Hello,

We build bagging lines to order for single customers, mostly feed, seed and fertiliser plants, and sell about 40 a year. No two halls or sacks are quite alike. We need a high-level bag palletizer for the end of the line: it takes filled sacks in above the stack and lays them on a pallet one by one.

Sacks weigh 20 to 50 kg. The common one is 700 x 466 x 125 mm, and widths run from 400 to 470 mm. They leave our closing conveyor lying flat, 850 mm above the floor. Pallets are 1,400 x 1,200 x 150 mm, with five sacks to a layer and up to 2,000 kg on a pallet. We need 300 sacks an hour, pallet changes included. A forklift takes the full pallet away. The machine should hold at least six empty pallets and feed them itself.

Halls are small: 6.2 m along the line of the pallets, 6.0 m the other way and 3.6 m high. Our fitters set machines up with a small crane that lifts 1.5 t, so no single lift may weigh more. The air is dusty and the floor is concrete.

Supply is 380 V three-phase, with at most 8 kW for the machine, and air at 6 bar. We provide the control cabinet, the outer fence and the light curtain; everything on your side should meet our cabinet at one plug. Emergency stops must follow IEC 60204-1, and a fitter must be able to work under anything that is raised.

The machine has to sell for 60,000 euros without the cabinet, so please keep special tooling and costly axes out of it.

Regards,
Purchasing

The designer's answer:

**1. What the loads and the clock ask**

At 300 sacks an hour, a pallet of 25 sacks may take 300 s, change included. The gripper carries 50 kg. The table carries 2,000 kg plus its own deck and arms, about 24.2 kN in all. Forty machines a year pay for no moulds or dies, so the steelwork is sawn, laser-cut, bent, turned, milled and welded.

**2. A gantry over the pallet**

An articulated arm would do the work, but it would take too much of the 60,000 euros. A layer-forming machine needs a turning station and a parting plate of pallet size, set up again for each customer's pattern. A bridge and trolley with a turning gripper needs three servos, and a new pattern is only new coordinates.

The portal has 150 x 150 x 5 tube posts at 2,600 x 2,000 centres. Its top beams run on past the right posts to the sack pick-up. With the trolley well forward, one beam carries 1,650 N up to 540 mm beyond its post: 1,650 x 540² x 3,140 / (3EI) = 0.25 mm of sag.

**3. Fitting the hall**

- The pallet magazine reaches in under the overhang, below the roller table. On the left of the portal it would make the machine about 6.6 m long; here it is 5.5 m.
- The incline climbs at 26°. At 20° it would need 950 mm more floor, and the depth would grow from 5.4 to 6.35 m. Cleats hold the sacks on the slope.

**4. Picking up a sack without a lifting axis**

Suction cups leak on dusty woven sacks, and a lifting gripper adds a fourth servo that rides on the trolley. Instead, two jaws with seven fingers each close between the rollers. At the pick-up, rollers and fingers share a pitch of 101.6 mm, eight pitches of the 08B chain that drives the rollers. Shut, the fingers hold the sack 15 mm above the rollers and clear the table's side plates by 11 mm, so the bridge can leave at once.

The fingers are 14 mm stainless rod. With 50 kg and the press plate's 482 N shared by 14 fingers, each takes 69 N; even at the tip, 260 mm out, that is 67 MPa. The side plates slide in slots from 380 to 500 mm apart.

**5. Lowering the pallet**

Hanging the table on chains would put 24 kN on the portal that guides the bridge. A hydraulic scissor table takes it straight to the floor and leaves the front open for the forklift.

- At the bottom the deck rises 5.12 mm for each millimetre of ram: 24.2 x 5.12 / 2 = 62 kN on each 80 mm ram, or 123 bar. The power unit gives 160 bar.
- Both rams need 2.76 l for a full lift; at 6 l/min that takes 28 s.
- The pallet stands 150 mm in front of the table's middle, so the front arms take about 61% of the load. The worst arm sees 8.1 kN x 1,075 mm, about 110 MPa in 150 x 75 x 5 tube of S355. The rams' thrust along the arms adds some 30 MPa.
- A ram puts 62,000 / (40 x 50) = 31 MPa on its bronze bush.

**6. What each axis needs and has**

- Bridge: 245 kg at 2.5 m/s² need 610 N. The 1.5 kW servo gives 6 x 10 x 0.85 / 0.061 = 830 N through a 10:1 worm reducer. A cross shaft drives a belt at each end, so the bridge stays square. At 1.5 m/s it holds 275 J; two buffers take 300 J. That leaves 25 J for the servo's rotor, on an estimated mass, so the sum has to be redone with both, and larger buffers chosen if it fails.
- Trolley: 155 kg at 2 m/s² need 310 N; 2.4 x 10 x 0.85 / 0.051 gives 400 N.
- Head: about 45 N m for half a turn in 1.4 s; 2.4 x 50 x 0.6 gives 72 N m. At 120 N m peak the key sees 120,000 / 12.5 / (72 x 3) = 44 MPa. A crossed-roller ring carries the gripper, so the shaft carries torque only.
- Jaws: an estimated 65 N m each to close under a sack. A 50 mm air cylinder gives 1,178 N, or 71 N m open and 87 N m shut. Air costs less than two more servos, and the jaws have only two positions.
- Incline: two sacks need 690 N x 63 mm = 44 N m; the gearmotor gives 96.

Profile rails carry bridge and trolley, because they fit the low space between beam and truck and their sealed blocks keep dust out.

**7. One pallet out of a stack**

Pawls at the front and hooks at the rear reach into the second pallet and raise the stack 15 mm. A chain-driven pusher slides the lowest one onto the deck. Two air cylinders then take the stack and set it down. Six pallets put 647 N on each side. The hooks are the harder case: they bear up to 120 mm from their shaft, which makes 78 N m, and their cylinder still gives 114 N m at the end of its lift.

**8. Making it**

- Frames: square-cut or mitred tube, with plates that lie flat for the laser.
- Rail seats: flat bars with 2 mm left to mill after welding. All the bridge's pads are milled in one set-up.
- Scissor arms: turned bosses are welded in, then line-bored, because welding pulls the holes out of line.
- Guards and wall panels: 2 mm sheet with plain folds.
- Bought: servos, worm reducers, rails, belts, rollers, cylinders, power unit and slewing ring.

**9. Cables and hoses**

The servos' leads go up at or near the rear left post. Those for trolley and head run on along a duct and through drag chains, one to the bridge and a second to the trolley. A retractile coil takes air and signals past the head, which turns 270°; hard stops lie about 40° beyond either end. All electrics end at one connector on the rear fence.

**10. Assembly and service**

1. Anchor the portal with its roller table frame.
2. Slide in the finished scissor table from the front.
3. Fit rollers, magazine and incline.
4. Build bridge, trolley and gripper on the bench, and set them on the rails.
5. Fit cross shaft, belts, cables and hoses; test the stops.

For work under the deck, a handle behind the rear fence swings two props up past centre. For work under the pallet stack, pawls and hooks raise it and the stack lift is let down. Four 10 mm pins of C45, which come in the box with their clips, then go through the uprights, under the pawls and behind the hooks. The pawls are the harder case: 324 N at 99 mm make 32 N m, which puts 2.3 kN on a pin 14 mm out from the shaft, or 118 MPa. The head's reducer lifts off from above.

**11. Check against the brief**

- 50 kg sacks, 400 to 470 mm wide: the widths are met; closing under 50 kg, with 71 N m for an estimated 65, is to be tested.
- Closing conveyor at 850 mm: the height is met, with a step of about 80 mm down to the belt's tail; how sacks tip onto the 26° slope there is to be tested.
- 2,000 kg on the pallet: met by the rams, 123 of 160 bar at the worst height. The arms see about 140 of S355's 355 MPa, but the fatigue life of their welds has still to be worked out.
- 300 sacks an hour: to be tested. The farthest place takes 4.1 s of travel, 0.8 s for the jaws and 2.0 s for the next sack, so 25 sacks take about 173 s. Pusher and lift take 51 s more, which leaves about 76 s for lowering, stack handling and forklift.
- Six empty pallets: met, seven.
- Hall: met by the machine, 5.5 x 5.4 m and 3.27 m high; the light curtain doesn't fit in front of it yet.
- 1.5 t a lift: the portal is estimated at about 800 kg and the table at about 900 kg; to be weighed.
- 8 kW: met only if the pump and the servos take turns. All motors together are rated 7.25 kW, about 9 kW with losses at 80% efficiency; without the pump it is 6.3 kW.
- 380 V and dust: the rail blocks are sealed; voltages and protection classes of motors and valves have to be fixed before ordering.
- One plug to the cabinet: met.
- Emergency stop: three buttons and braked servos are provided. IEC 60204-1 isn't shown yet: the stop circuit in the buyer's cabinet has to be worked out with him, then tested.
- Work under raised parts: met by the props for the empty deck, 2.3 kN on each where its tube buckles at about 100 kN. With a full pallet on it, the one 50 x 50 x 3 joist in their forks must first be calculated, then tested. Under the pallet stack, met by the pins that hold pawls and hooks up without air, at 118 MPa where normalised C45 yields at about 340. On its lift the stack will have only the check valves, so pawls and hooks must take it back first. If the air fails just then, the stack must be taken out, which falls short of the brief; a lock for the lift that can be reached past the skids has to be worked out. After a stop, a sack in the jaws hangs on trapped air alone, so the jaws must be emptied before anyone goes under them.
- 60,000 euros: not costed. Air jaws, the missing lift axis, worm reducers and plain stock serve it.

A weak spot that stays open: the first layer falls 273 mm, because the deck tops out at 1,706 mm. Either the table must reach higher, or the buyer must say that his sacks stand the fall; he has still to be asked.

A stop vents the air, and slack jaws would drop a sack inside the fence. So pilot check valves have to hold the jaws and the pallet stack; the model's cylinders have only throttles so far. A stop must also be gentle: at the bridge's peak of 2,100 N, a 50 kg sack 0.29 m below a jaw's shaft would force the jaw open with 50 x 2,100 / 245 x 0.29 = 124 N m, and its cylinder holds 87. The controller therefore slows bridge and trolley at 2.5 and 2 m/s², the rates at which they start, and the head with 45 N m. Bridge and trolley together make 3.2 m/s²: 50 x 3.2 x 0.29 = 46 N m, and the sack's weight and the press add about 16. The servos' torque goes off after 0.8 s. In that time a person walks 1.3 m, so the light curtain must stand at least that far from the moving parts, plus what ISO 13855 adds for its response and for reaching through.

Three that I don't accept:

- In a power cut the bridge's brake alone stops it, with 8 x 10 / 0.061 = 1,310 N or 5.3 m/s². That makes 77 + 16 = 93 N m against the 87, so the jaw may open. The trolley's brake gives 3.2 x 10 / 0.051 = 630 N or 4.0 m/s²; both together make 6.7 m/s² and 97 + 16 = 113 N m. Softer brakes, or a stop on the amplifiers' stored charge, have to be worked out. The hold on 50 kg through a stop or a power cut has to be tested.
- The jaws' trapped air can't be let out from clear of the sack. That takes a hand valve, whose place and whose line past the turning head have to be worked out.
- The light curtain has no room. The hall leaves 6.0 - 5.4 = 0.6 m in front of the machine, and the open jaws come to about 0.15 m behind that front, which makes 0.75 m where more than 1.3 m are needed. A quicker stop that the jaws still hold, or a gate that stays locked until the axes stand, has to be worked out.

The model below has no lock for the stack lift, no pilot check valves, no softer stop for a power cut, no hand valve for the jaws and no room for the light curtain. All five keep me from releasing it for building.

design.py (build123d, millimetres) builds the pieces and their assembly, and ends with product, the parts list, where each made piece names the folder of its shop programs. Part 1 of 6:

FILE: design.py
"""High-level gantry bag palletizer: portal, bridge, trolley, rotary gripper, scissor table, pallet magazine and infeed."""
import functools
import math

from build123d import *


X, Y, Z = Vector(1, 0, 0), Vector(0, 1, 0), Vector(0, 0, 1)
CUT = Mode.SUBTRACT


def box(w, h, wall):
    return {"type": "box", "w": w, "h": h, "wall": wall, "r": 2 * wall}


def rect(w, h):
    return {"type": "rect", "w": w, "h": h}


def sin(degrees):
    return math.sin(math.radians(degrees))


def cos(degrees):
    return math.cos(math.radians(degrees))


def tan(degrees):
    return math.tan(math.radians(degrees))


def on(origin, z=Z, x=None):
    """The place whose own z and x point these ways."""
    return Location(Plane(origin, x_dir=x, z_dir=z))


def spot(place, x=0, y=0, z=0):
    return (place * Pos(x, y, z)).position


def polar(r, angle):
    return r * cos(angle), r * sin(angle)


def grid(dx, dy):
    return [(i * dx / 2, j * dy / 2) for i in (-1, 1) for j in (-1, 1)]


def steps(first, pitch, count):
    return [first + k * pitch for k in range(count)]


def spread(pitch, count):
    """Even steps about 0."""
    return steps(-pitch * (count - 1) / 2, pitch, count)


# ---------------------------------------------------------------- Sizes: portal
POST, FRAME_H, SPAN, DEPTH, OVERHANG = 150, 2850, 2600, 2000, 885
HALF, BEAM_Z, SOFFIT, END_X = POST / 2, FRAME_H - POST / 2, FRAME_H - POST, SPAN + OVERHANG
POST_TUBE, TUBE_50, TUBE_40 = box(POST, POST, 5), box(50, 50, 3), box(40, 40, 3)
FOOT, FOOT_T, FOOT_SHIFT, ANCHORS = (300, 250), 12, 50, (230, 180)      # holes for M16 anchors
CAP_T, GUSSET, GUSSET_T, GUSSET_OFF = 5, 150, 8, 58
LOW_TIE, LOW_TIE_Z, BEARER, BEARER_Z, TIE_X = box(80, 60, 4), 910, box(60, 60, 5), 2015, SPAN + HALF - 30
WALL_OFF, MID_RAIL, MID_RAIL_Z, SILL, SILL_Z = 30, (60, 150, 2.5), 1895, box(60, 60, 2.5), 590
FENCE_BAR, FENCE_PITCH, FENCE_Z, PANEL_Z = box(25, 25, 1.5), 200, SILL_Z + 30, MID_RAIL_Z + 75
PANEL_T, PANEL_H, PANEL_OFF, HOOD, HOOD_ANGLE = 2, 525, 42, 215, 22
SIDE_PANEL, SIDE_WINDOW, REAR_PANEL, REAR_WINDOW, WINDOW_H, WINDOW_Z = DEPTH - POST, 1320, 1200, 880, 435, 275
PANE_T, PANE_SCREWS, WASHER_T = 4, 400, 1.6
DUCT, DUCT_X, DUCT_L, DUCT_Z = {"type": "channel", "w": 130, "h": 130, "wall": 3}, 200, 3200, 2705
PHOTOCELL_Z = 2030      # senses the top of the stack

# ---------------------------------------------------------------- Sizes: bridge and its drive
HEAD_X, HEAD_Y, BRIDGE_RANGE, TROLLEY_RANGE, HEAD_RANGE = 3080, 850, (-2320, 60), (-440, 640), (-90, 180)
RUN_OUT = 40      # from a limit switch on to its buffer, which alone can stop the axis from full speed
# Profile rails: width, height, screw, counterbore, its depth, block width, length, height, hole grid along and across
GUIDE_25, GUIDE_20 = (23, 22, 6, 11, 9, 48, 84, 40, 35, 35), (20, 17.5, 5, 9.5, 8.5, 44, 78, 30, 36, 32)
RAIL_PITCH, RAIL_Y, RAIL_L, RAIL_X = 60, -35, 2860, HEAD_X + sum(BRIDGE_RANGE) / 2
# Rails and blocks lie on pads, and SKIM is milled off these after welding
RAIL_PAD, GIRDER_PAD, TRUCK_PAD, TRUCK_PAD_L, SKIM = rect(40, 12), rect(30, 10), rect(50, 10), 370, 2
RAIL_HOLES, RAIL_Z = spread(RAIL_PITCH, RAIL_L // RAIL_PITCH + 1), FRAME_H + RAIL_PAD["h"] - SKIM
TRUCK, TRUCK_L, TRUCK_CAP_T, TRUCK_Y, BLOCK_X = box(120, 100, 5), 400, 6, -10, 140
BLOCK_Z = RAIL_Z + GUIDE_25[7]
BRIDGE_Z = BLOCK_Z + TRUCK_PAD["h"] - SKIM
GIRDER, GIRDER_X, GIRDER_Y, GIRDER_Z = box(100, 60, 5), 160, TRUCK_Y + 60, BRIDGE_Z + 50
SHAFT, LEAD_IN = {"type": "round", "d": 25}, 1      # bright bar h9
KEY_W, KEY_H, KEY_L, LONG_KEY_L, KEY_DEPTH, KEY_TOP = 8, 7, 50, 80, 4, SHAFT["d"] / 2 + 3.3      # DIN 6885 A, under 50 MPa at the servos' peak torque
BELT_W, BELT_T, BELT_PITCH, BELT_Y, X_TEETH, Y_TEETH = 30, 2.2, 8, 10, 48, 40      # HTD 8M; a belt is drawn as its back, without the teeth
X_TIP, Y_TIP = (round(BELT_PITCH * n / math.tau - 0.7, 1) for n in (X_TEETH, Y_TEETH))
CLAMP_TEETH, TOOTH_GAP, TOOTH_DEPTH, BELT_SQUEEZE = 9, 6, 3.6, 0.2      # for teeth 5.2 wide and 3.4 high
CLAMP, CLAMP_SCREWS, SEAT_T, BELT_LANE = (CLAMP_TEETH * BELT_PITCH, 70, 15), 50, 12, BELT_W + 2
DRIVE_X, DRIVE_Z, DRIVE_PLATE_Y, PLATE_T = 75, BRIDGE_Z + 100 + SEAT_T - X_TIP, 55, 10
STUB_L, STUB_Y, STUB_KEYS, TORQUE_TUBE, TORQUE_Y = 275, -15, ((34, KEY_L), (132, LONG_KEY_L)), {"type": "tube", "d": 35, "wall": 5}, 200
IDLER_HALF, IDLER_T, AXLE_HOLE, BELT_TAKE_UP, JACK_FACE = 21, 12, 13, 8, 34      # take-up each way
X_BUFFER, BUFFER_Y, BUFFER_Z, STOP_T, STOP_RIB = (60, 60), -45, 80, 12, (70, 95)
SWITCH_W, SWITCH_T, SWITCH_ARM, SWITCH_GAP = 36, 8, 250, 3
SWITCH_REACH = SWITCH_ARM - SWITCH_W / 2
# Servos: frame, length, spigot, bolt circle, screw, shaft, its length. Worm reducers: centres, half size, width, side holes, flange height
SERVO_130, SERVO_80 = (130, 179, 110, 145, 8, 22, 55), (80, 150, 70, 90, 6, 19, 35)
WORM_63, WORM_50 = (63, 72, 100, 67, 130), (50, 60, 85, 60, 95)
BEARING_BOLTS, BEARING_EAR, BEARING_FOOT, BEARING_SCREW_Z = 99, 15.5, 13, 31.5      # UCFL205 with holes for M10
HUB_SCREW_Z = 28

# ---------------------------------------------------------------- Sizes: trolley and head
Y_RAIL_L, Y_RAIL_Y, BLOCK_Y = 1360, HEAD_Y + sum(TROLLEY_RANGE) / 2, 75
Y_RAIL_HOLES = spread(RAIL_PITCH, Y_RAIL_L // RAIL_PITCH + 1)
Y_BELT_X, Y_IDLER_Y, Y_DRIVE_Y, Y_CLAMP_Y, Y_SEAT_H = 92, 140, 1830, 105, 32
TROLLEY, TROLLEY_Z, Y_SEAT = (450, 300), BLOCK_Z - GUIDE_20[7], rect(Y_SEAT_H, CLAMP[1])
TROLLEY_TOP = TROLLEY_Z + SKIM
Y_DRIVE_Z, Y_SHAFT_L, Y_SHAFT_X, Y_SHAFT_KEYS, Y_BEARING_X = TROLLEY_TOP + Y_SEAT_H + BELT_T + Y_TIP, 275, 20, ((80, KEY_L), (215, LONG_KEY_L)), 58
Y_BUFFER, Y_STOP_Z, REGULATOR_AT, LOCK_Y, DRAW_LUG_Y = (40, 40), 42, (-205, -125), -22, -50
HEAD_DRIVE, HEAD_DRIVE_SCREWS = (110, 196), [(-38, 84), (38, 84), (25, -84)]
# Drag chains: height, bend radius, link, side plate, cross bar, screws from the end. Each one's inner width, and its lower and upper run as drawn
DRAG_H, DRAG_R, DRAG_LINK, DRAG_SIDE, DRAG_BAR, DRAG_END = 28, 75, 33, 8, 3.5, 12
X_DRAG, Y_DRAG, DRAG_OUT, DUCT_Y = (100, 1220, 120), (50, 380, 280), DRAG_R + DRAG_H / 2, DEPTH - HALF - DUCT["w"] / 2
CHAIN_BRACKET, CABLE_TRAY = {"type": "angle", "w": 130, "h": 55, "wall": 5}, {"type": "angle", "w": 40, "h": 80, "wall": 3}
TRAY_FROM, TRAY_END, TRAY_Z, Y_DRAG_X = 400, 1780, BRIDGE_Z + 12, -230
MAST_W, MAST_T, MAST_X, MAST_Y, MAST_REACH, MAST_SCREWS = 50, 4, -282, 40, 87, [(-208, 26), (-208, 54)]
X_BEND = Vector(HEAD_X - GIRDER_X - GIRDER["h"] / 2 + X_DRAG[2], DUCT_Y, DUCT_Z + DUCT["wall"] + DRAG_OUT)
Y_BEND = Vector(HEAD_X + Y_DRAG_X, HEAD_Y + MAST_Y + MAST_W / 2 - Y_DRAG[2], TRAY_Z + CABLE_TRAY["wall"] + DRAG_OUT)
RING, RING_BORE, RING_T, RING_Z, RING_OUTER, RING_INNER = 210, 90, 25, 2700, 187, 112      # RU148 slewing ring and its bolt circles
FLANGE_T, FLANGE_BORE, FLANGE_Z, RING_SEAT, RING_RELIEF, RELIEF_T = 12, 120, RING_Z + RING_T - SKIM, RING + 0.15, 162, 1.5      # the RU148's housing
HUB_D, HUB_T, HUB_PILOT, HUB_BOSS, HUB_L, HUB_SET_Z, DOWEL_D = 135, 12, 20, 50, 85, 60, 8
DOG_R, DOG_H, DOG_ANGLE, STOP_ANGLE, HOME_ANGLE = 135, HUB_T + RING_T - SKIM - SWITCH_GAP, 135, 0, 50
RING_BOLTS = [polar(RING_OUTER / 2, a) for a in steps(0, 60, 6)]      # of twelve holes in each ring, only those that are used are drawn
HUB_BOLTS, HUB_DOWELS = grid(RING_INNER * cos(45), RING_INNER * sin(45)), [(0, s * RING_INNER / 2) for s in (-1, 1)]
GRIP_TOP = RING_Z - HUB_T
HEAD_SHAFT_L, HEAD_SHAFT_KEYS = 305, ((44, LONG_KEY_L), (236, LONG_KEY_L))
GRIP, EAR_W, EAR_Z, GRIP_BOTTOM, CROSS_Z, CROSS_W = 240, 400, 2545, 2450, 2655, 62
RIB_T, RIB_H, RIB_LEAN, RIB_X = 8, 20, 30, (-53, 27)
HOSE_EYE, HOSE_EYE_D, HOSE_EYE_PITCH, COIL_AT, COIL_R, COIL_PITCH = (-185, 45, 2775), 12, 20, (-231, -78, 2784), 31, 17
JAW_X, JAW_Z, JAW_OPEN, JAW_SHAFT_L, ARM_Y, ARM_T = 130, 2495, 60, 360, 165, 12
CHAIN_PITCH = 12.7      # 08B
FINGER_D, FINGER_PITCH, FINGER_X, FINGER_TIP, FINGER_Z, FINGER_TOP, FINGER_R = 14, 8 * CHAIN_PITCH, 270, 10, 2138, 2402, 30
FINGER_PIN, FINGER_PIN_Z = 4, 8      # near the finger's top, where it isn't bent
FINGERS = spread(FINGER_PITCH, 7)
FINGER_BAR, JAW_L, JAW_PLATE_T, JAW_PLATE_H = rect(30, 25), 660, 2, 180
JAW_SET, TONGUE_W, TONGUES = 60, 60, [k * FINGER_PITCH / 2 for k in (-5, -1, 1, 5)]      # the jaw plates are set from 500 to 380 apart
LEVER, LEVER_Y, JAW_LUG = 80, 62, (-100, 2600)
PRESS_BODY, PRESS_STROKE, PRESS_PLATE, PRESS_SCREWS, PRESS_T = 240, 200, (500, 300), 40, 3      # for sacks 60 to 250 thick
PRESS_HOLES = grid(30, 44)
VALVE_Z, VALVE_SCREWS = 2615, 90
CLEVIS_PIN, SPRING_PIN = 12, 6

# ---------------------------------------------------------------- Sizes: scissor table
ARM_TUBE, ARM_L, ARM_OVER, ARM_ANGLE, TOP_ANGLE = box(75, 150, 5), 2150, 45, 34.3, 44
PIVOT_X, PIVOT_Z, TABLE_Y, PIN_D, BOSS_D, BOSS_L, BUSH_D = 235, 105, DEPTH / 2, 40, 50, 91, 44
OUTER_Y = 247.5
INNER_Y = OUTER_Y + BOSS_L + 1
BASE_TUBE, BASE_X, BASE_L, BASE_Y, BASE_H = (60, 160, 4), 80, 2420, 85, 160
TRACK, TRACK_X, TRACK_L, ROLLER_D, ROLLER_W, TRACK_PLAY = {"type": "channel", "w": 110, "h": 55, "wall": 14}, 1700, 740, 80, 32, 2
REST_POST, REST_X, REST_Z = box(60, 50, 4), (465, 2155), 410
DECK_X, DECK_L, DECK_W, DECK_T, JOIST_X, SHORT_JOIST_X = 100, 2400, 1800, 4, steps(600, 350, 4), 2060
SKID, SKID_X, SKID_OFF = {"type": "rect", "w": 50, "h": 16}, 280, 520
LUG_T, LUG_HOLE, RAM_EYE, RAM_Y = 12, 40.4, 50, 620
BEAM_TUBE, MID_BEAM, LOW_BEAM, BRACE, BRACE_AT = box(100, 160, 8), (40, -15), (960, -10), box(80, 80, 4), -930      # along and above an arm
RAM_TOP, RAM_FOOT, KEEPER_D, KEEPER_SCREWS = (190, 130), (820, -35), 90, 68
PACK_X, PACK_Y, PACK_BEARERS, PACK_Z, PACK_T, PACK_BOLTS = 900, 900, (680, 1120), 66, 8, (520, 230)
PIN_PLAY, PIN_HEAD, PIN_SCREW_R = 0.04, 76, 30      # pins are f7 in their bushes
PROP_TUBE, PROP_L, PROP_X, PROP_Y, PROP_ANGLE = box(30, 50, 3), 1090, BASE_X + BASE_L / 2, 160.5, 90.5
PROP_SHAFT, PROP_Z, PROP_STOP_Z, HANDLE_Y, HANDLE_L = {"type": "round", "d": 30}, PACK_Z - PACK_T + PROP_TUBE["h"] / 2, 52, 2170, 400
TOP_PIN_Z = PIVOT_Z + ARM_L * sin(ARM_ANGLE)
JOIST_Z = TOP_PIN_Z - TRACK_PLAY / 2 + TRACK["w"] / 2 + 25
DECK_Z = JOIST_Z + 25 + DECK_T
LOW_ANGLE = math.degrees(math.asin((TOP_PIN_Z - (JOIST_Z - 25 - REST_Z) - PIVOT_Z) / ARM_L))
DECK_TRACK_Y = INNER_Y + BOSS_L / 2 + 1 + TRACK["h"]
TABLE_SWITCH_X, TABLE_SWITCH_Y, REST_SWITCH_Z = 1790, 38, REST_Z - 40

# ---------------------------------------------------------------- Sizes: pallets, magazine and pusher
PALLET, PALLET_X, SACK, LAYERS = (1400, 1200, 150), 1400, (700, 466, 125), 5
MAG_X, MAG_Y, BED_Z, BED_Y, BED_END, MAG_SKID = 3510, HEAD_Y, 400, -20, 4375, box(50, 55, 3)
BED_TOP, BED_START = BED_Z + 25, SPAN + HALF + 6
PAWL_X, STUB_X, PAWL_Y, PAWL_SHAFT, PAWL_SHAFT_L = 360, 490, 180, {"type": "round", "d": 22}, 900
CROSS_X = [BED_START + 25, MAG_X - STUB_X, MAG_X - PAWL_X, MAG_X + PAWL_X, MAG_X + STUB_X, 4275]
LEG_X, PAD, PAD_T, STUB_TOP = (3070, 4340), 100, 8, 825
PAD_BOLTS, STUB_LEAD_IN, END_PLATE_Z, POST_BOLTS, COLLAR = grid(64, 80), 60, BED_Z + 30, (15, 48), (36, 14)
# The stack lift: its bars rest LIFT_GAP under the skids' tops, and rise to the second pallet
LIFT_OFF, LIFT_BAR_L, LIFT_GAP, LIFT_TIE_X, LIFT_TIE_Z = 460, 1200, 10, MAG_X + 110, 145
LIFT_Z, LIFT_STROKE = BED_TOP + MAG_SKID["h"] - LIFT_GAP - TUBE_40["h"], PALLET[2] + LIFT_GAP
LIFT_BODY, LIFT_TOP, LIFT_RODS, LIFT_BAR_SCREWS, LIFT_SCREWS = (148, 64, 204), -18, 110, 70, [(s * 40, z) for s in (-1, 1) for z in (-58, -168)]
PAWL_Z, HOOK_Z, UPRIGHT_TOPS, UPRIGHT_GAP, PAWL_RANGE, HOOK_RANGE, HANGER_Z = 730, 868, (860, 940), 16, (-55, 16), (-25, 12), 220
STUB_OFF, BACK_TOP, BACK_MID, MAG_VALVE_X = PALLET[1] / 2 + 30, 1600, 975, 3290
PAWL_TIP, HOOK_TOE, PAWL_LEVER_L, PAWL_BUSH_D = (94, -12), (95, -140), 130, 25      # each bears 19 deep or more in a pallet that lies 5 off centre
PAWL_LOCK, HOOK_LOCK, LOCK_HOLE = (22, -21.5), (1.3, -100), 10.5      # for loose 10 mm pins, 0.5 clear of a raised pawl or hook
BACK_Y = MAG_Y + STUB_OFF
GUIDE_OFF, LEFT_LEAN, LEFT_GUIDE_AT, LEFT_GUIDE_L, GUIDE_SHEET, RIGHT_LEAN, RIGHT_GUIDE_TOP = 450, 3, (2722, 700), 1250, (950, 710), 8, 1590
TAIL_OFF, TAIL_END, TAIL_LEG_X, TAIL_ANGLE, COVER_Z, COVER_END = 80, 4950, 4800, 25, 560, 4900
FEED_TRACK, FEED_TRACK_X, FEED_TRACK_OFF, FEED_RANGE = {"type": "channel", "w": 45, "h": 20, "wall": 6}, 2510, 52, (-2150, 10)
CARRIAGE_X, CARRIAGE_L, CARRIAGE_WHEELS, CARRIAGE_Z, WHEEL_Z = 4800, 200, 140, 500, BED_TOP + 22
PUSH_X, PUSH_BAR_L, PUSH_BEAM, TRACK_STOP, TRACK_STOP_SCREWS = 4240, 700, box(60, 40, 3), (40, 104), 80
TRACK_BLOCK, LINK_T, DOG_BOLTS, DOG_BOLT_Z = rect(30, TRACK_STOP[0]), 1.6, spread(16, 2), 480
FEED_IDLER_X, FEED_DRIVE_X, FEED_TEETH, FEED_TIP, CHAIN_T = 2620, 5020, 20, 55, 3      # 10B chain, its links

# ---------------------------------------------------------------- Sizes: roller table and incline
ROLLER_Z, ROLLER_HALF, SIDE_T, SIDE_Y, SIDE_L, SIDE_Z, SIDE_H = 2100, 380, 6, 320, 1900, BEARER_Z + 30, 75
# Both runs of the line chain mesh with every roller, so these stand whole or half pitches apart: 298 links. None stands where the post would hide its screw
ROLLERS = [HEAD_Y + y for y in spread(FINGER_PITCH, 10)] + [HEAD_Y + k * CHAIN_PITCH for k in (*steps(47.5, 11.5, 4), 98, 106)]
LINE_TAKE_UP, RETURN_RAIL, RETURN_RAIL_Y = 12, rect(6, 30), (430, 2170)
NOSE, NOSE_L, NOSE_BOLTS = box(40, 70, 3), 800, spread(420, 2)
SKIRT_Y, SKIRT_L, SKIRT_H, SKIRT_T, SKIRT_SLOT, SKIRT_SLOTS = 985, 1060, 175, 2, (55, 110), spread(80, 13)
TABLE_TIE, WAITING_Y = box(60, 40, 4), 1375      # a sack waits here until the jaws are back and open
TIE_Y, TIE_END, CRADLE_Z, STRUT, SACK_STOP, SACK_CELL_Z = (450, 950, 1820), HEAD_X + ROLLER_HALF + SIDE_T, 1845, box(120, 40, 3), (560, 150), 115
CHAIN_TEETH, CHAIN_TIP, CHAIN_CENTRES, DRIVE_ROW, LINE_ROW = 14, 31, 32 * CHAIN_PITCH, 330, 360      # 08B chain, its links
CHAIN_GUIDE_Y, CHAIN_GUIDE_Z, CHAIN_GUIDE_SCREWS, CHAIN_GUIDE_SCREW_Z = 482, ROLLER_Z + CHAIN_TIP + CHAIN_T + 4, steps(545, 500, 4), 2078
MOTOR_POST, MOTOR_POST_Y, MOTOR_H, MOTOR_FEET, MOTOR_FEET_Z, SPROCKET_Z, SHELF = box(120, 60, 4), 435, 90, 176, (25, 95), 43.5, (220, 250)
GUARD_W, GUARD_T, GUARD_OVER, GUARD_Z, GUARD_SCREWS = 124, 2, 85, 65, 96
ROLLER_GUARD, INCLINE_GUARD, FEED_GUARD = (355, 56), (460, 40), (65, 58)      # length from the motor, depth
FEED_GUARD_SCREWS = [(s * 30, 72) for s in (-1, 1)]
INCLINE_X, INCLINE_Y, INCLINE_Z, INCLINE_ANGLE, INCLINE_L = 3045, 2330, 2065, 26, 3100
STRINGER, STRINGER_X, STRINGER_IN, INCLINE_W, INCLINE_T, CLEAT_PITCH = {"type": "channel", "w": 120, "h": 50, "wall": 6}, 300, 70, 560, 3, 200
DRUM, DRUM_L, DISC_T, DRUM_SHAFT, DRUM_SPROCKET_X = {"type": "tube", "d": 120, "wall": 4}, 580, 8, (-355, 385), 378.5
DRUM_TAKE_UP, TAKE_UP_BOLTS, JACK_LUG_W, JACK_OFF, JACK_Y = 15, [(175, s * 26) for s in (-1, 1)], 33, -6.5, 115
FENCE_ANGLE, BED_SHEET, RUNGS = {"type": "angle", "w": 80, "h": 40, "wall": 3}, 1450, steps(250, 650, 5)
# The tail guard's half width, its length ahead of and behind the drum, its depth, and its spacers, which leave 5 to the cleats
TAIL_GUARD, TAIL_SPACER, TAIL_GUARD_X, TAIL_GUARD_Y = (392, 220, 92, 125), 15, 330, (-190, -85)
TRESTLE_Y, INCLINE_MOTOR_Y = (2400, 4850), 2535
MOTOR_TAKE_UP, SHELF_BACK, SHELF_GUSSET_H, SHELF_GUSSET_X = (-5, 20), 130, 138, (2, -160)
INCLINE_MOTOR_Z = INCLINE_Z - math.sqrt(CHAIN_CENTRES ** 2 - (INCLINE_MOTOR_Y - INCLINE_Y) ** 2)
CHAIN_LEAN = math.degrees(math.asin((INCLINE_MOTOR_Y - INCLINE_Y) / CHAIN_CENTRES))
CROSSBARS = [(TRESTLE_Y[0], INCLINE_MOTOR_Z - MOTOR_H - 5), (TRESTLE_Y[0], 1495), (TRESTLE_Y[0], 300), (TRESTLE_Y[1], 300)]

# ---------------------------------------------------------------- Sizes: terminal box, air inlet, earths and the operator's stop
BOX_X, BOX_Z, BOX, BOX_PLATE_T, BOX_SCREWS, LID_SCREWS = 2300, 1100, (360, 300, 120), 6, (290, 240), (336, 276)
BOARD, BOARD_SCREWS, BOARD_LIFT, INLET_Z, INLET_SCREWS = (210, 90), (200, 80), 10, 60, (124, 40)
GLANDS, STRIP, STRIP_Y, STRIP_SCREWS = [(x, z) for z in (35, 85) for x in steps(-144, 36, 9)], (304, 30, 45), 90, 320
# The lead that each gland seals on, on top (1) and below (-1); 0 is a blanking plug
GLAND_LEADS = {1: (6, 10, 8, 7, 8, 7, 8, 7, 11, 5, 5, 5, 5, 5, 5, 6, 5, 5), -1: (10, 10, 8, 6, 5, 5, 5, 6, 10, 5, 6, 5, 5, 5, 5, 5, 0, 0)}
SENSOR_PLUGS, SUPPLY_PLUG, OUTPUT_PLUG = [(x, 34) for x in steps(-70, 20, 8)] + [(x, -34) for x in steps(-80, 20, 5)], (80, -34), (38, -34)
AIR_UNIT_X, AIR_OUTLET, AIR_PORTS, DUMP_X, EARTH_Z, BUTTON_AT, TAIL_BUTTON_Z = 1600, (-95, -45, 48), (-12, 12), -52, 200, (35, 1300), 650


# ---------------------------------------------------------------- Features
def section(s):
    """The sketch of a stock section."""
    with BuildSketch() as sketch:
        if s["type"] == "box":
            RectangleRounded(s["w"], s["h"], s["r"])
            RectangleRounded(s["w"] - 2 * s["wall"], s["h"] - 2 * s["wall"], s["r"] - s["wall"], mode=CUT)
        elif s["type"] == "rect":
            Rectangle(s["w"], s["h"])
        elif s["type"] in ("round", "tube"):
            Circle(s["d"] / 2)
            if "wall" in s:
                Circle(s["d"] / 2 - s["wall"], mode=CUT)
        else:
            angle = s["type"] == "angle"
            align = (Align.MIN if angle else Align.CENTER, Align.MIN)
            Rectangle(s["w"], s["h"], align=align)
            with Locations((s["wall"] * angle, s["wall"])):
                Rectangle(s["w"] - 2 * s["wall"] * (not angle), s["h"], align=align, mode=CUT)
    return sketch.sketch


def bar(s, axis, length, start=0):
    """A sawn length of a section along X, Y or Z."""
    with BuildPart() as p:
        extrude({"X": Plane.YZ, "Y": Plane.ZX, "Z": Plane.XY}[axis].offset(start) * section(s), length)
    return p.part


def mitre(at, keep):
    split(bisect_by=Plane(at, z_dir=keep), keep=Keep.TOP)


def block(x0, x1, y0, y1, z0, z1, mode=Mode.ADD):
    with Locations((x0, y0, z0)):
        Box(x1 - x0, y1 - y0, z1 - z0, align=Align.MIN, mode=mode)


def rods(d, starts, way, length, mode=Mode.ADD):
    with Locations(*[on(start, way) for start in starts]):
        Cylinder(d / 2, length, align=(Align.CENTER, Align.CENTER, Align.MIN), mode=mode)


def disc(d, z0, z1, mode=Mode.ADD):
    rods(d, [(0, 0, z0)], Z, z1 - z0, mode)


def holes(d, mouths, way, depth):
    rods(d, mouths, way, depth, CUT)


def circles(d, centres):
    with Locations(*centres):
        Circle(d / 2, mode=CUT)


def outline(*corners):
    """A polygon in the open sketch. A corner's third number is its radius."""
    with BuildSketch(mode=Mode.PRIVATE) as sketch:
        Polygon(*[c[:2] for c in corners], align=None)
        for x, y, r in [c for c in corners if len(c) > 2]:
            fillet(sketch.vertices().sort_by_distance((x, y, 0))[0], r)
    add(sketch.sketch)


def link(a, ra, b, rb):
    """Two circles and their common tangents, in the open sketch."""
    way = math.degrees(math.atan2(b[1] - a[1], b[0] - a[0]))
    open_by = math.degrees(math.acos((ra - rb) / math.dist(a, b)))
    Polygon(*[(c[0] + r * cos(way + s * open_by), c[1] + r * sin(way + s * open_by)) for c, r, s in ((a, ra, -1), (b, rb, -1), (b, rb, 1), (a, ra, 1))], align=None)
    for centre, r in ((a, ra), (b, rb)):
        with Locations(centre):
            Circle(r)


def flange(a, b, angle, straight, t):
    """Folds a flange up from the edge a to b of a sheet on z = 0, at an inner radius of t. It lies to the right of that edge."""
    along = (Vector(b) - Vector(a)).normalized()
    arc = lambda r, turn: Vector(r * sin(turn), 2 * t - r * cos(turn))
    leg = Vector(cos(angle), sin(angle)) * straight
    with BuildSketch(Plane(a, x_dir=along.cross(Z), z_dir=-along), mode=Mode.PRIVATE) as sketch:
        with BuildLine():
            for r in (t, 2 * t):
                ThreePointArc(arc(r, 0), arc(r, angle / 2), arc(r, angle))
            Line(arc(t, 0), arc(2 * t, 0))
            Polyline(arc(t, angle), arc(t, angle) + leg, arc(2 * t, angle) + leg, arc(2 * t, angle))
        make_face()
    extrude(sketch.sketch, math.dist(a, b), dir=along)


def turned(*profile):
    """A piece revolved about Z from the corners (r, z) of its half section."""
    with BuildPart() as p:
        with BuildSketch(Plane.XZ):
            Polygon(*profile, align=None)
        revolve(axis=Axis.Z)
    return p.part


def plate(w, h, t, r=3, cut=()):
    """A rectangular plate about the origin. cut: (diameter, centres) of its holes."""
    with BuildPart() as p:
        with BuildSketch():
            RectangleRounded(w, h, r)
            for d, centres in cut:
                circles(d, centres)
        extrude(amount=t)
    return p.part


def keyed_bore(z0, z1):
    disc(SHAFT["d"] + 0.04, z0, z1, CUT)
    block(0, KEY_TOP, -KEY_W / 2, KEY_W / 2, z0, z1, CUT)


def shaft(s, axis, length, start=0):
    """Bright bar with a lead-in at each end."""
    with BuildPart() as p:
        add(bar(s, axis, length, start))
        chamfer(p.edges().filter_by(GeomType.CIRCLE), LEAD_IN)
    return p.part


def keyed_shaft(length, keys):
    """keys: the middle and the length of each."""
    with BuildPart() as p:
        add(shaft(SHAFT, "Z", length))
        with BuildSketch(Plane.YZ.offset(SHAFT["d"] / 2 - KEY_DEPTH)):
            for z, key in keys:
                with Locations((0, z)):
                    SlotOverall(key, KEY_W, rotation=90)
        extrude(amount=KEY_H, mode=CUT)
    return p.part


def milled_pad(s, length, d, centres, rail=None):
    """Flat bar along X, whose milled face is on z = 0. rail: the width of a rail that is set against a shoulder left on it."""
    with BuildPart() as p:
        with Locations((0, 0, SKIM - s["h"] / 2)):
            add(bar(s, "X", length, -length / 2))
        block(-length, length, -(rail or s["w"]) / 2, s["w"], 0, SKIM, CUT)
        holes(d, [(x, y, 0) for x, y in centres], -Z, s["h"])
    return p.part


def drag_screws(chain, x):
    """In the side plates of a drag chain's end link, whose end is at x."""
    return [(x + DRAG_END, s * (chain[0] + DRAG_SIDE) / 2) for s in (-1, 1)]


# ---------------------------------------------------------------- Portal
def make_post():
    return bar(POST_TUBE, "Z", SOFFIT - FOOT_T)


def make_magazine_post():
    """The front right post, which the magazine is bolted to."""
    with BuildPart() as p:
        add(make_post())
        holes(8, [(HALF, BED_Y, END_PLATE_Z + z - FOOT_T) for z in POST_BOLTS], -X, POST_TUBE["wall"])      # M8
    return p.part


def make_foot_plate():
    return plate(*FOOT, FOOT_T, 8, [(18, grid(*ANCHORS))])


def make_top_beam():
    return bar(POST_TUBE, "X", END_X - CAP_T)


def make_end_tie():
    return bar(POST_TUBE, "Y", DEPTH + POST - 2 * CAP_T)


def make_side_tie():
    return bar(POST_TUBE, "Y", DEPTH - POST)


def make_beam_cap():
    return plate(POST, POST, CAP_T, POST_TUBE["r"])


def make_gusset():
    with BuildPart() as p:
        with BuildSketch():
            outline((12, 0), (GUSSET, 0), (GUSSET, -10), (10, -GUSSET), (0, -GUSSET), (0, -12))
        extrude(amount=GUSSET_T)
    return p.part


def make_low_tie():
    return bar(LOW_TIE, "Y", DEPTH - POST)


def make_bearer():
    return bar(BEARER, "Y", DEPTH - POST)


def make_side_mid_rail():
    return bar(box(*MID_RAIL), "X", DEPTH - POST)


def make_rear_mid_rail():
    return bar(box(*MID_RAIL), "X", SPAN - POST)


def make_side_sill():
    return bar(SILL, "Y", DEPTH - POST)


def make_rear_sill():
    return bar(SILL, "X", SPAN - POST)


def make_fence_bar():
    return bar(FENCE_BAR, "Z", MID_RAIL_Z - MID_RAIL[1] / 2 - FENCE_Z)


def make_mullion():
    with BuildPart() as p:
        add(bar(TUBE_50, "Z", SOFFIT - PANEL_Z))
        holes(12, [(0, -25, PHOTOCELL_Z - PANEL_Z)], Y, 50)      # M12 x 1
    return p.part


def pane_screws(window):
    return [(x, y + WINDOW_Z) for x, y in grid(window + 40, PANE_SCREWS)]


def hood(width):
    return [((width / 2, PANEL_H), (-width / 2, PANEL_H), HOOD_ANGLE, HOOD)]


def wall_panel(width, window):
    with BuildPart() as p:
        with BuildSketch():
            Rectangle(width, PANEL_H, align=(Align.CENTER, Align.MIN))
            with Locations((0, WINDOW_Z)):
                RectangleRounded(window, WINDOW_H, 8, mode=CUT)
            circles(6.6, pane_screws(window))
        extrude(amount=PANEL_T)
        flange(*hood(width)[0], PANEL_T)
    return p.part


def make_side_panel():
    return wall_panel(SIDE_PANEL, SIDE_WINDOW)


def make_rear_panel():
    return wall_panel(REAR_PANEL, REAR_WINDOW)


def make_side_pane():
    return plate(SIDE_WINDOW + 80, WINDOW_H + 30, PANE_T, 8, [(8, grid(SIDE_WINDOW + 40, PANE_SCREWS))])


def make_rear_pane():
    return plate(REAR_WINDOW + 80, WINDOW_H + 30, PANE_T, 8, [(8, grid(REAR_WINDOW + 40, PANE_SCREWS))])


def make_cable_duct():
    """The X drag chain rolls out in it."""
    with BuildPart() as p:
        add(bar(DUCT, "X", DUCT_L))
        holes(4.5, [(x, y, 0) for x, y in drag_screws(X_DRAG, X_BEND.X - X_DRAG[1] - DUCT_X)], Z, DUCT["wall"])
    return p.part


def make_rail_pad():
    """Milled on its beam, before the beam goes onto the posts. The front rail leads, and is set against the shoulder."""
    return milled_pad(RAIL_PAD, RAIL_L, 6, [(x, 0) for x in RAIL_HOLES], GUIDE_25[0])      # M6


def make_rear_rail_pad():
    """The rear rail is clocked parallel to the front one on the levelled portal, and its holes are then drilled with a magnetic drill."""
    return milled_pad(RAIL_PAD, RAIL_L, 6, [(x, 0) for x in RAIL_HOLES])      # M6


def buffer_stop(d, height):
    with BuildPart() as p:
        with BuildSketch():
            Rectangle(d, height, align=(Align.CENTER, Align.MIN))
            with Locations((0, height)):
                Circle(d / 2)
            circles(8, [(0, height)])      # M8
        extrude(amount=STOP_T)
    return p.part


def make_beam_stop():
    return buffer_stop(X_BUFFER[0], BUFFER_Z)


def brace(w, h, t):
    """A three-cornered rib with its square corner at the origin."""
    with BuildPart() as p:
        with BuildSketch():
            outline((0, 0), (w, 0), (w, t), (t, h), (0, h))
        extrude(amount=t)
    return p.part


def make_stop_rib():
    """Backs the beam stop against the buffer's 9 kN."""
    return brace(*STOP_RIB, PLATE_T)


def switch_holder(length):
    """Holds a switch beside the path of what it senses, so that an overrun can't strike it."""
    with BuildPart() as p:
        with BuildSketch():
            outline((0, -SWITCH_W / 2), (length, -SWITCH_W / 2, 6), (length, SWITCH_W / 2, 6), (0, SWITCH_W / 2))
            circles(12, [(length - SWITCH_W / 2, 0)])      # M12 x 1
        extrude(amount=SWITCH_T)
    return p.part


def make_switch_arm():
    return switch_holder(SWITCH_ARM)


def make_switch_lug():
    return switch_holder(SWITCH_W)


def make_drive_plate():
    """Takes the size 63 reducer at the front of the portal, and the flange bearing at the rear. The cross shaft drops into the slot."""
    foot = FRAME_H - DRIVE_Z
    with BuildPart() as p:
        with BuildSketch():
            outline((-100, foot), (100, foot), (62, 55, 25), (21, 55, 4), (21, -21, 20), (-21, -21, 20), (-21, 55, 4), (-62, 55, 25))
            circles(9, grid(WORM_63[3], WORM_63[3]))
            circles(10, [(s * BEARING_BOLTS / 2, 0) for s in (-1, 1)])      # M10
        extrude(amount=PLATE_T)
    return p.part


def make_idler_cheek():
    """A screw in its edge pushes the idler's axle along the slot and tensions the belt; the axle's nut then clamps it."""
    foot = FRAME_H - DRIVE_Z
    with BuildPart() as p:
        with BuildSketch():
            outline((-62, foot), (62, foot), (30, 35, 22), (-JACK_FACE, 35, 22), (-JACK_FACE, -20))
            SlotCenterToCenter(2 * BELT_TAKE_UP, AXLE_HOLE, mode=CUT)
        extrude(amount=IDLER_T)
        holes(6, [(-JACK_FACE, 0, IDLER_T / 2)], X, JACK_FACE)      # M6
    return p.part


def make_stub_shaft():
    return keyed_shaft(STUB_L, STUB_KEYS)


def make_torque_tube():
    return bar(TORQUE_TUBE, "Y", DEPTH - 2 * TORQUE_Y)


def make_box_plate():
    return plate(BOX[0], BOX[1], BOX_PLATE_T, 8, [(6, grid(*BOX_SCREWS))])      # M6


def make_button_plate():
    return plate(60, 80, CAP_T, 4, [(4, [(s * 20, 0) for s in (-1, 1)])])      # M4


def make_earth_boss():
    """Left bare when its frame is painted."""
    return plate(24, 24, PLATE_T, 2, [(6, [(0, 0)])])      # M6


# ---------------------------------------------------------------- Bridge, trolley and gripper
X_BLOCK_SCREWS = [(s * BLOCK_X + x, RAIL_Y - TRUCK_Y + y) for s in (-1, 1) for x, y in grid(*GUIDE_25[8:])]
Y_BLOCK_SCREWS = [(a + y, b + x) for a, b in grid(2 * GIRDER_X, 2 * BLOCK_Y) for x, y in grid(*GUIDE_20[8:])]
SEAT_SCREWS = grid(CLAMP[0], CLAMP_SCREWS)
LOCK_SCREWS = [(Y_BELT_X + s * CLAMP_SCREWS / 2, LOCK_Y - Y_CLAMP_Y) for s in (-1, 1)]
HOLD_DOWNS = [(-x, -y) for x, y in MAST_SCREWS]      # with the mast's holes, they hold the trolley plate on the mill
SEAT_GAPS = spread(BELT_PITCH, 2 * CLAMP_TEETH)
# The trolley plate's milled lanes, from x to x: the left blocks, whose outer shoulder is the datum, the head drive, and the right blocks, which float
TROLLEY_LANES = [(middle - half - left, middle + half + 1) for middle, half, left in ((-GIRDER_X, GUIDE_20[5] / 2, 0), (0, HEAD_DRIVE[0] / 2, 1), (GIRDER_X, GUIDE_20[5] / 2, 1))]


def make_truck():
    with BuildPart() as p:
        add(bar(TRUCK, "X", TRUCK_L - 2 * TRUCK_CAP_T, TRUCK_CAP_T - TRUCK_L / 2))
        holes(6.6, [(x, y, -50) for x, y in X_BLOCK_SCREWS], Z, 6)
        holes(12, [(x, y, 50) for x, y in X_BLOCK_SCREWS], -Z, 6)      # for the key
    return p.part


def make_truck_cap():
    return plate(TRUCK["w"], TRUCK["h"], TRUCK_CAP_T, TRUCK["r"])


def make_truck_pad():
    """The pads of both trucks and both girders are milled in one set-up of the welded bridge."""
    return milled_pad(TRUCK_PAD, TRUCK_PAD_L, 6.6, [(x, y + TRUCK_Y - RAIL_Y) for x, y in X_BLOCK_SCREWS])


def make_girder_pad():
    return milled_pad(GIRDER_PAD, Y_RAIL_L, 5, [(x, 0) for x in Y_RAIL_HOLES], GUIDE_20[0])      # M5


def make_clamp_seat():
    """The teeth of the belt's upper run point down, and lie in these gaps: nine for each end of the belt."""
    with BuildPart(mode=Mode.PRIVATE) as gap:
        with BuildSketch() as mouth:
            SlotCenterToCenter(BELT_LANE, TOOTH_GAP, rotation=90)
        extrude(amount=TOOTH_DEPTH)
        with BuildSketch():
            add(mouth.sketch)
            split(bisect_by=Plane.YZ)
        revolve(axis=Axis.Y, revolution_arc=180)
    with BuildPart() as p:
        add(plate(2 * CLAMP[0], CLAMP[1], SEAT_T, 4, [(8, SEAT_SCREWS)]))      # M8
        with Locations(*[(x, 0, SEAT_T - TOOTH_DEPTH + TOOTH_GAP / 2) for x in SEAT_GAPS]):
            add(gap.part, mode=CUT)
    return p.part


def make_clamp_cap():
    """Presses the belt's back, and so holds its teeth in the seat. Drawn upside down."""
    with BuildPart() as p:
        add(plate(*CLAMP[:2], PLATE_T, 2, [(9, [(0, s * CLAMP_SCREWS / 2) for s in (-1, 1)])]))
        block(-CLAMP[0], CLAMP[0], -BELT_LANE / 2, BELT_LANE / 2, PLATE_T - BELT_T + BELT_SQUEEZE, PLATE_T, CUT)
    return p.part


def make_girder():
    return bar(GIRDER, "Y", DEPTH - 2 * GIRDER_Y, GIRDER_Y)


def make_drive_girder():
    """The right girder also carries the trolley's idler and reducer."""
    z = Y_DRIVE_Z - GIRDER_Z
    with BuildPart() as p:
        add(make_girder())
        holes(AXLE_HOLE, [(30, Y_IDLER_Y, z)], -X, 6)
        holes(30.5, [(-30, Y_IDLER_Y, z)], X, 6)      # the idler's sleeve reaches the far wall
        holes(45, [(30, Y_DRIVE_Y, z)], -X, 60)
        holes(9, [(30, Y_DRIVE_Y + a, z + b) for a, b in grid(WORM_50[3], WORM_50[3])], -X, 6)
        holes(15, [(-30, Y_DRIVE_Y + a, z + b) for a, b in grid(WORM_50[3], WORM_50[3])], X, 6)      # for the key
    return p.part


def make_bearing_plate():
    """Juts out from the side of the rear truck, and carries the trolley shaft's outer bearing: the pulley runs between this and the reducer."""
    back = DEPTH - GIRDER_Y - Y_DRIVE_Y
    with BuildPart() as p:
        with BuildSketch():
            outline((-70, -45, 10), (45, -45), (back, -38), (back, 38), (45, 45), (-70, 45, 10))
            circles(32, [(0, 0)])
            circles(10, [(s * BEARING_BOLTS / 2, 0) for s in (-1, 1)])      # M10
            circles(12, grid(WORM_50[3], WORM_50[3]))      # for the key
        extrude(amount=PLATE_T)
    return p.part


def make_girder_stop():
    return buffer_stop(Y_BUFFER[0], Y_STOP_Z)


def make_chain_bracket():
    """Carries the moving end of the X drag chain under the left girder."""
    with BuildPart() as p:
        add(bar(CHAIN_BRACKET, "X", GIRDER["h"]))
        holes(4.5, [(x, y + DUCT["w"] / 2, 0) for x, y in drag_screws(X_DRAG, 0)], Z, CHAIN_BRACKET["wall"])
    return p.part


def make_cable_tray():
    """Carries the fixed end and the lower run of the Y drag chain beside the left girder. Drawn from the rear."""
    middle = -Y_DRAG_X - GIRDER_X - GIRDER["h"] / 2
    with BuildPart() as p:
        add(bar(CABLE_TRAY, "Y", TRAY_END - TRAY_FROM))
        holes(4.5, [(middle + x, y, 0) for y, x in drag_screws(Y_DRAG, TRAY_END - Y_BEND.Y - Y_DRAG[1])], Z, CABLE_TRAY["wall"])
    return p.part


MAST_H = Y_BEND.Z + DRAG_R - DRAG_H / 2 - TROLLEY_Z + PLATE_T + MAST_T
MAST_FOLDS = [((-s * MAST_W / 2, MAST_H / 2 - s * (MAST_H / 2 - 2 * MAST_T)), (s * MAST_W / 2, MAST_H / 2 - s * (MAST_H / 2 - 2 * MAST_T)), 90, MAST_REACH - 2 * MAST_T) for s in (-1, 1)]


def make_chain_mast():
    """Reaches from under the trolley plate, round the tray, to the moving end of the Y drag chain."""
    with BuildPart() as p:
        block(-MAST_W / 2, MAST_W / 2, 2 * MAST_T, MAST_H - 2 * MAST_T, 0, MAST_T)
        for fold in MAST_FOLDS:
            flange(*fold, MAST_T)
        holes(6.6, [(y - MAST_Y, 0, x - MAST_X) for x, y in MAST_SCREWS], Y, MAST_T)
        holes(4.5, [(-y, MAST_H, Y_DRAG_X + x - MAST_X) for y, x in drag_screws(Y_DRAG, -MAST_W / 2)], -Y, MAST_T)
    return p.part


def make_trolley_shaft():
    return keyed_shaft(Y_SHAFT_L, Y_SHAFT_KEYS)


def make_trolley_plate():
    """Its lanes are milled after the column is welded on, parallel to the seat of the slewing ring."""
    with BuildPart() as p:
        with BuildSketch():
            RectangleRounded(*TROLLEY, 12)
            circles(104, [(0, 0)])
            circles(5.5, Y_BLOCK_SCREWS)
            circles(8, HEAD_DRIVE_SCREWS)      # M8
            circles(6, MAST_SCREWS + HOLD_DOWNS)      # M6
            circles(12, [REGULATOR_AT])      # M12 x 1
            with Locations(*LOCK_SCREWS):
                SlotCenterToCenter(2 * BELT_TAKE_UP, 9, rotation=90, mode=CUT)
        extrude(amount=PLATE_T + SKIM)
        for lane in TROLLEY_LANES:
            block(*lane, -TROLLEY[1], TROLLEY[1], PLATE_T, PLATE_T + SKIM, CUT)
    return p.part


def make_head_drive_plate():
    """Lets the reducer centre itself on the head shaft, and lift off from above with its servo."""
    return plate(*HEAD_DRIVE, PLATE_T, 8, [(46, [(0, 0)]), (9, grid(WORM_50[3], WORM_50[3]) + HEAD_DRIVE_SCREWS)])


def make_trolley_seat():
    with BuildPart() as p:
        add(bar(Y_SEAT, "Y", CLAMP[0], -CLAMP[0] / 2))
        holes(8, [(s * CLAMP_SCREWS / 2, 0, Y_SEAT_H / 2) for s in (-1, 1)], -Z, Y_SEAT_H)      # M8
    return p.part


def make_tension_seat():
    """Carries the belt's front end. A screw draws it toward the lug, and two screws from below lock it."""
    with BuildPart() as p:
        add(make_trolley_seat())
        holes(8, [(s * CLAMP_SCREWS / 2, LOCK_Y, Y_SEAT_H / 2) for s in (-1, 1)], -Z, Y_SEAT_H)      # M8
        for d, depth in ((8, 30), (6.8, 36)):      # M8 and its tap drill
            holes(d, [(0, CLAMP[0] / 2, 0)], -Y, depth)
    return p.part


def make_draw_lug():
    with BuildPart() as p:
        with BuildSketch():
            outline((-15, -Y_SEAT_H / 2), (15, -Y_SEAT_H / 2), (15, Y_SEAT_H / 2 - 2, 5), (-15, Y_SEAT_H / 2 - 2, 5))
            circles(9, [(0, 0)])
        extrude(amount=PLATE_T)
    return p.part


def make_column():
    return bar(POST_TUBE, "Z", TROLLEY_Z - PLATE_T - FLANGE_Z - FLANGE_T)


def make_column_flange():
    """Milled after welding: a recess centres the slewing ring's outer ring, and a relief clears its inner ring and seal."""
    with BuildPart() as p:
        with BuildSketch():
            Circle(RING / 2 + 8)
            for angle in (STOP_ANGLE, HOME_ANGLE):
                link(polar(RING / 4, angle), RING / 4, polar(DOG_R, angle), 22)
            circles(FLANGE_BORE, [(0, 0)])
            circles(8, RING_BOLTS)      # M8
            circles(12, [polar(DOG_R, HOME_ANGLE)])      # M12 x 1
        extrude(amount=FLANGE_T)
        disc(RING_SEAT, 0, SKIM, CUT)
        disc(RING_RELIEF, 0, SKIM + RELIEF_T, CUT)
    return p.part


def make_head_dog():
    """One stands on the gripper and trips the home switch. It meets the other, under the flange, before the hoses can wind up."""
    return plate(30, DOG_H, LUG_T, 1)


def make_head_hub():
    """Its pilot centres it in the slewing ring, and two dowels centre and clock the gripper on it."""
    r, pilot, boss, bore, step = HUB_D / 2, RING_BORE / 2 - 0.02, HUB_BOSS / 2, SHAFT["d"] / 2 + 0.02, HUB_T + HUB_PILOT
    with BuildPart() as p:
        add(turned((bore + 0.5, 0), (r - 1, 0), (r, 1), (r, HUB_T), (pilot, HUB_T), (pilot, step - 1), (pilot - 1, step), (boss, step), (boss, HUB_L - 1), (boss - 1, HUB_L),
                   (bore + 0.5, HUB_L), (bore, HUB_L - 0.5), (bore, 0.5)))
        block(0, KEY_TOP, -KEY_W / 2, KEY_W / 2, 0, HUB_L, CUT)
        holes(9, [(x, y, 0) for x, y in HUB_BOLTS], Z, HUB_T)
        holes(DOWEL_D, [(x, y, 0) for x, y in HUB_DOWELS], Z, HUB_T)
        holes(6, [(0, 0, HUB_SET_Z)], Y, boss)      # M6
    return p.part


def make_head_shaft():
    return keyed_shaft(HEAD_SHAFT_L, HEAD_SHAFT_KEYS)


def make_gripper_top():
    return plate(GRIP, GRIP, PLATE_T, 4, [(9, HUB_BOLTS), (DOWEL_D, HUB_DOWELS), (14, [(s * PRESS_SCREWS / 2, 0) for s in (-1, 1)])])


def make_gripper_end():
    """Drawn about the height of the jaw shafts."""
    top, ear, low = GRIP_TOP - PLATE_T - JAW_Z, EAR_Z - JAW_Z, GRIP_BOTTOM - JAW_Z
    side = [(EAR_W / 2, low, 25), (EAR_W / 2, ear, 8), (GRIP / 2, ear, 8), (GRIP / 2, top)]
    with BuildPart() as p:
        with BuildSketch():
            outline(*side, *[(-c[0], *c[1:]) for c in reversed(side)])
            circles(32, [(s * JAW_X, 0) for s in (-1, 1)])
            circles(10, [(s * JAW_X + k * BEARING_BOLTS / 2, 0) for s in (-1, 1) for k in (-1, 1)])      # M10
            circles(5, [(s * VALVE_SCREWS / 2, VALVE_Z - JAW_Z) for s in (-1, 1)])      # M5
        extrude(amount=PLATE_T)
    return p.part


def make_gripper_ledge():
    """Stiffens an end plate along the top of its ears."""
    return plate(EAR_W - 16, RIB_H, RIB_T, 2)


def make_gripper_rib():
    return plate(140, RIB_H, RIB_T, 2)


def make_hose_arm():
    """Holds the head's end of the coiled hose and lead clear above the gripper. Drawn from the underside of the gripper's top."""
    x, top = HOSE_EYE[0], HOSE_EYE[2] - GRIP_TOP + PLATE_T
    with BuildPart() as p:
        with BuildSketch():
            outline((25 - GRIP / 2, 0), (x + 13, 0, 8), (x + 13, top + 13, 8), (x - 13, top + 13, 8), (x - 13, -20, 20), (25 - GRIP / 2, -20, 8))
            circles(HOSE_EYE_D, [(x, top - k * HOSE_EYE_PITCH) for k in (0, 1)])
        extrude(amount=RIB_T)
    return p.part


def make_press_bridge():
    return plate(GRIP - 2 * PLATE_T, CROSS_W, PLATE_T, 1, [(9, [(0, s * PRESS_SCREWS / 2) for s in (-1, 1)])])


def make_cylinder_lug():
    top = GRIP_TOP - PLATE_T - JAW_LUG[1]
    with BuildPart() as p:
        with BuildSketch():
            outline((-16, -16, 15), (16, -16, 15), (16, top), (-16, top))
            circles(CLEVIS_PIN, [(0, 0)])
        extrude(amount=ARM_T)
    return p.part


def make_jaw_shaft():
    with BuildPart() as p:
        add(shaft(SHAFT, "Y", JAW_SHAFT_L, -JAW_SHAFT_L / 2))
        holes(SPRING_PIN, [(0, s * ARM_Y, 15) for s in (-1, 1)], -Z, 30)
        holes(SPRING_PIN, [(15, LEVER_Y, 0)], -X, 30)
    return p.part

def make_jaw_arm():
    low, out = FINGER_TOP - JAW_Z, FINGER_X - JAW_X
    with BuildPart() as p:
        with BuildSketch():
            Circle(24)
            outline((0, -17), (out - 42, -45, 10), (out - 42, low + 12), (out - 12, low), (out + 8, low), (out - 6, -16, 25), (0, 17))
            circles(SHAFT["d"], [(0, 0)])
        extrude(amount=ARM_T)
        holes(SPRING_PIN, [(0, 30, ARM_T / 2)], -Y, 60)
    return p.part


def lever(length, bore, angle, pin_way):
    """A crank for an air cylinder, cross-pinned to its shaft."""
    tip = polar(length, angle)
    with BuildPart() as p:
        with BuildSketch():
            link((0, 0), 22, tip, 12)
            circles(bore, [(0, 0)])
            circles(CLEVIS_PIN, [tip])
        extrude(amount=ARM_T)
        holes(SPRING_PIN, [Z * ARM_T / 2 - pin_way * 32], pin_way, 64)
    return p.part


def make_jaw_lever():
    return lever(LEVER, SHAFT["d"], 90 - JAW_OPEN / 2, X)


def make_finger_bar():
    top = FINGER_BAR["w"] / 2
    with BuildPart() as p:
        add(bar(FINGER_BAR, "Y", JAW_L, -JAW_L / 2))
        holes(FINGER_D, [(0, y, top) for y in FINGERS], -Z, 2 * top)
        holes(FINGER_PIN, [(-top, y, top - FINGER_PIN_Z) for y in FINGERS], X, 2 * top)
        holes(8, [(0, y, top) for y in TONGUES], -Z, 2 * top)      # M8
    return p.part


def make_finger():
    """Drawn from its upper end, which is plain and pinned in a reamed hole.
    Closing, its tip dips between the rollers and under the sack; shut, it holds the sack 15 above them."""
    with BuildPart() as p:
        with BuildLine(Plane.XZ) as path:
            FilletPolyline((0, 0), (0, FINGER_Z - FINGER_TOP), (FINGER_TIP - FINGER_X, FINGER_Z - FINGER_TOP), radius=FINGER_R)
        with BuildSketch():
            Circle(FINGER_D / 2)
        sweep(path=path.line)
        chamfer(p.faces().filter_by(GeomType.PLANE).edges(), 1)
        holes(FINGER_PIN, [(-FINGER_D, 0, -FINGER_PIN_Z)], X, 2 * FINGER_D)
    return p.part


JAW_PLATE_FOLD = [((16, -JAW_L / 2), (16, JAW_L / 2), 90, JAW_PLATE_H)]


def make_jaw_plate():
    """Its slotted tongues are screwed under the finger bar, and let it be set to the sack's width."""
    with BuildPart() as p:
        with BuildSketch():
            edge, tip = FINGER_D / 2 + 1, -JAW_SET - 12
            tongues = [corner for y in TONGUES for corner in ((edge, y - TONGUE_W / 2, 5), (tip, y - TONGUE_W / 2, 8), (tip, y + TONGUE_W / 2, 8), (edge, y + TONGUE_W / 2, 5))]
            outline((16, JAW_L / 2), (16, -JAW_L / 2), (edge, -JAW_L / 2), *tongues, (edge, JAW_L / 2))
            with Locations(*[(-JAW_SET / 2, y) for y in TONGUES]):
                SlotCenterToCenter(JAW_SET, 9, mode=CUT)
        extrude(amount=JAW_PLATE_T)
        flange(*JAW_PLATE_FOLD[0], JAW_PLATE_T)
    return p.part
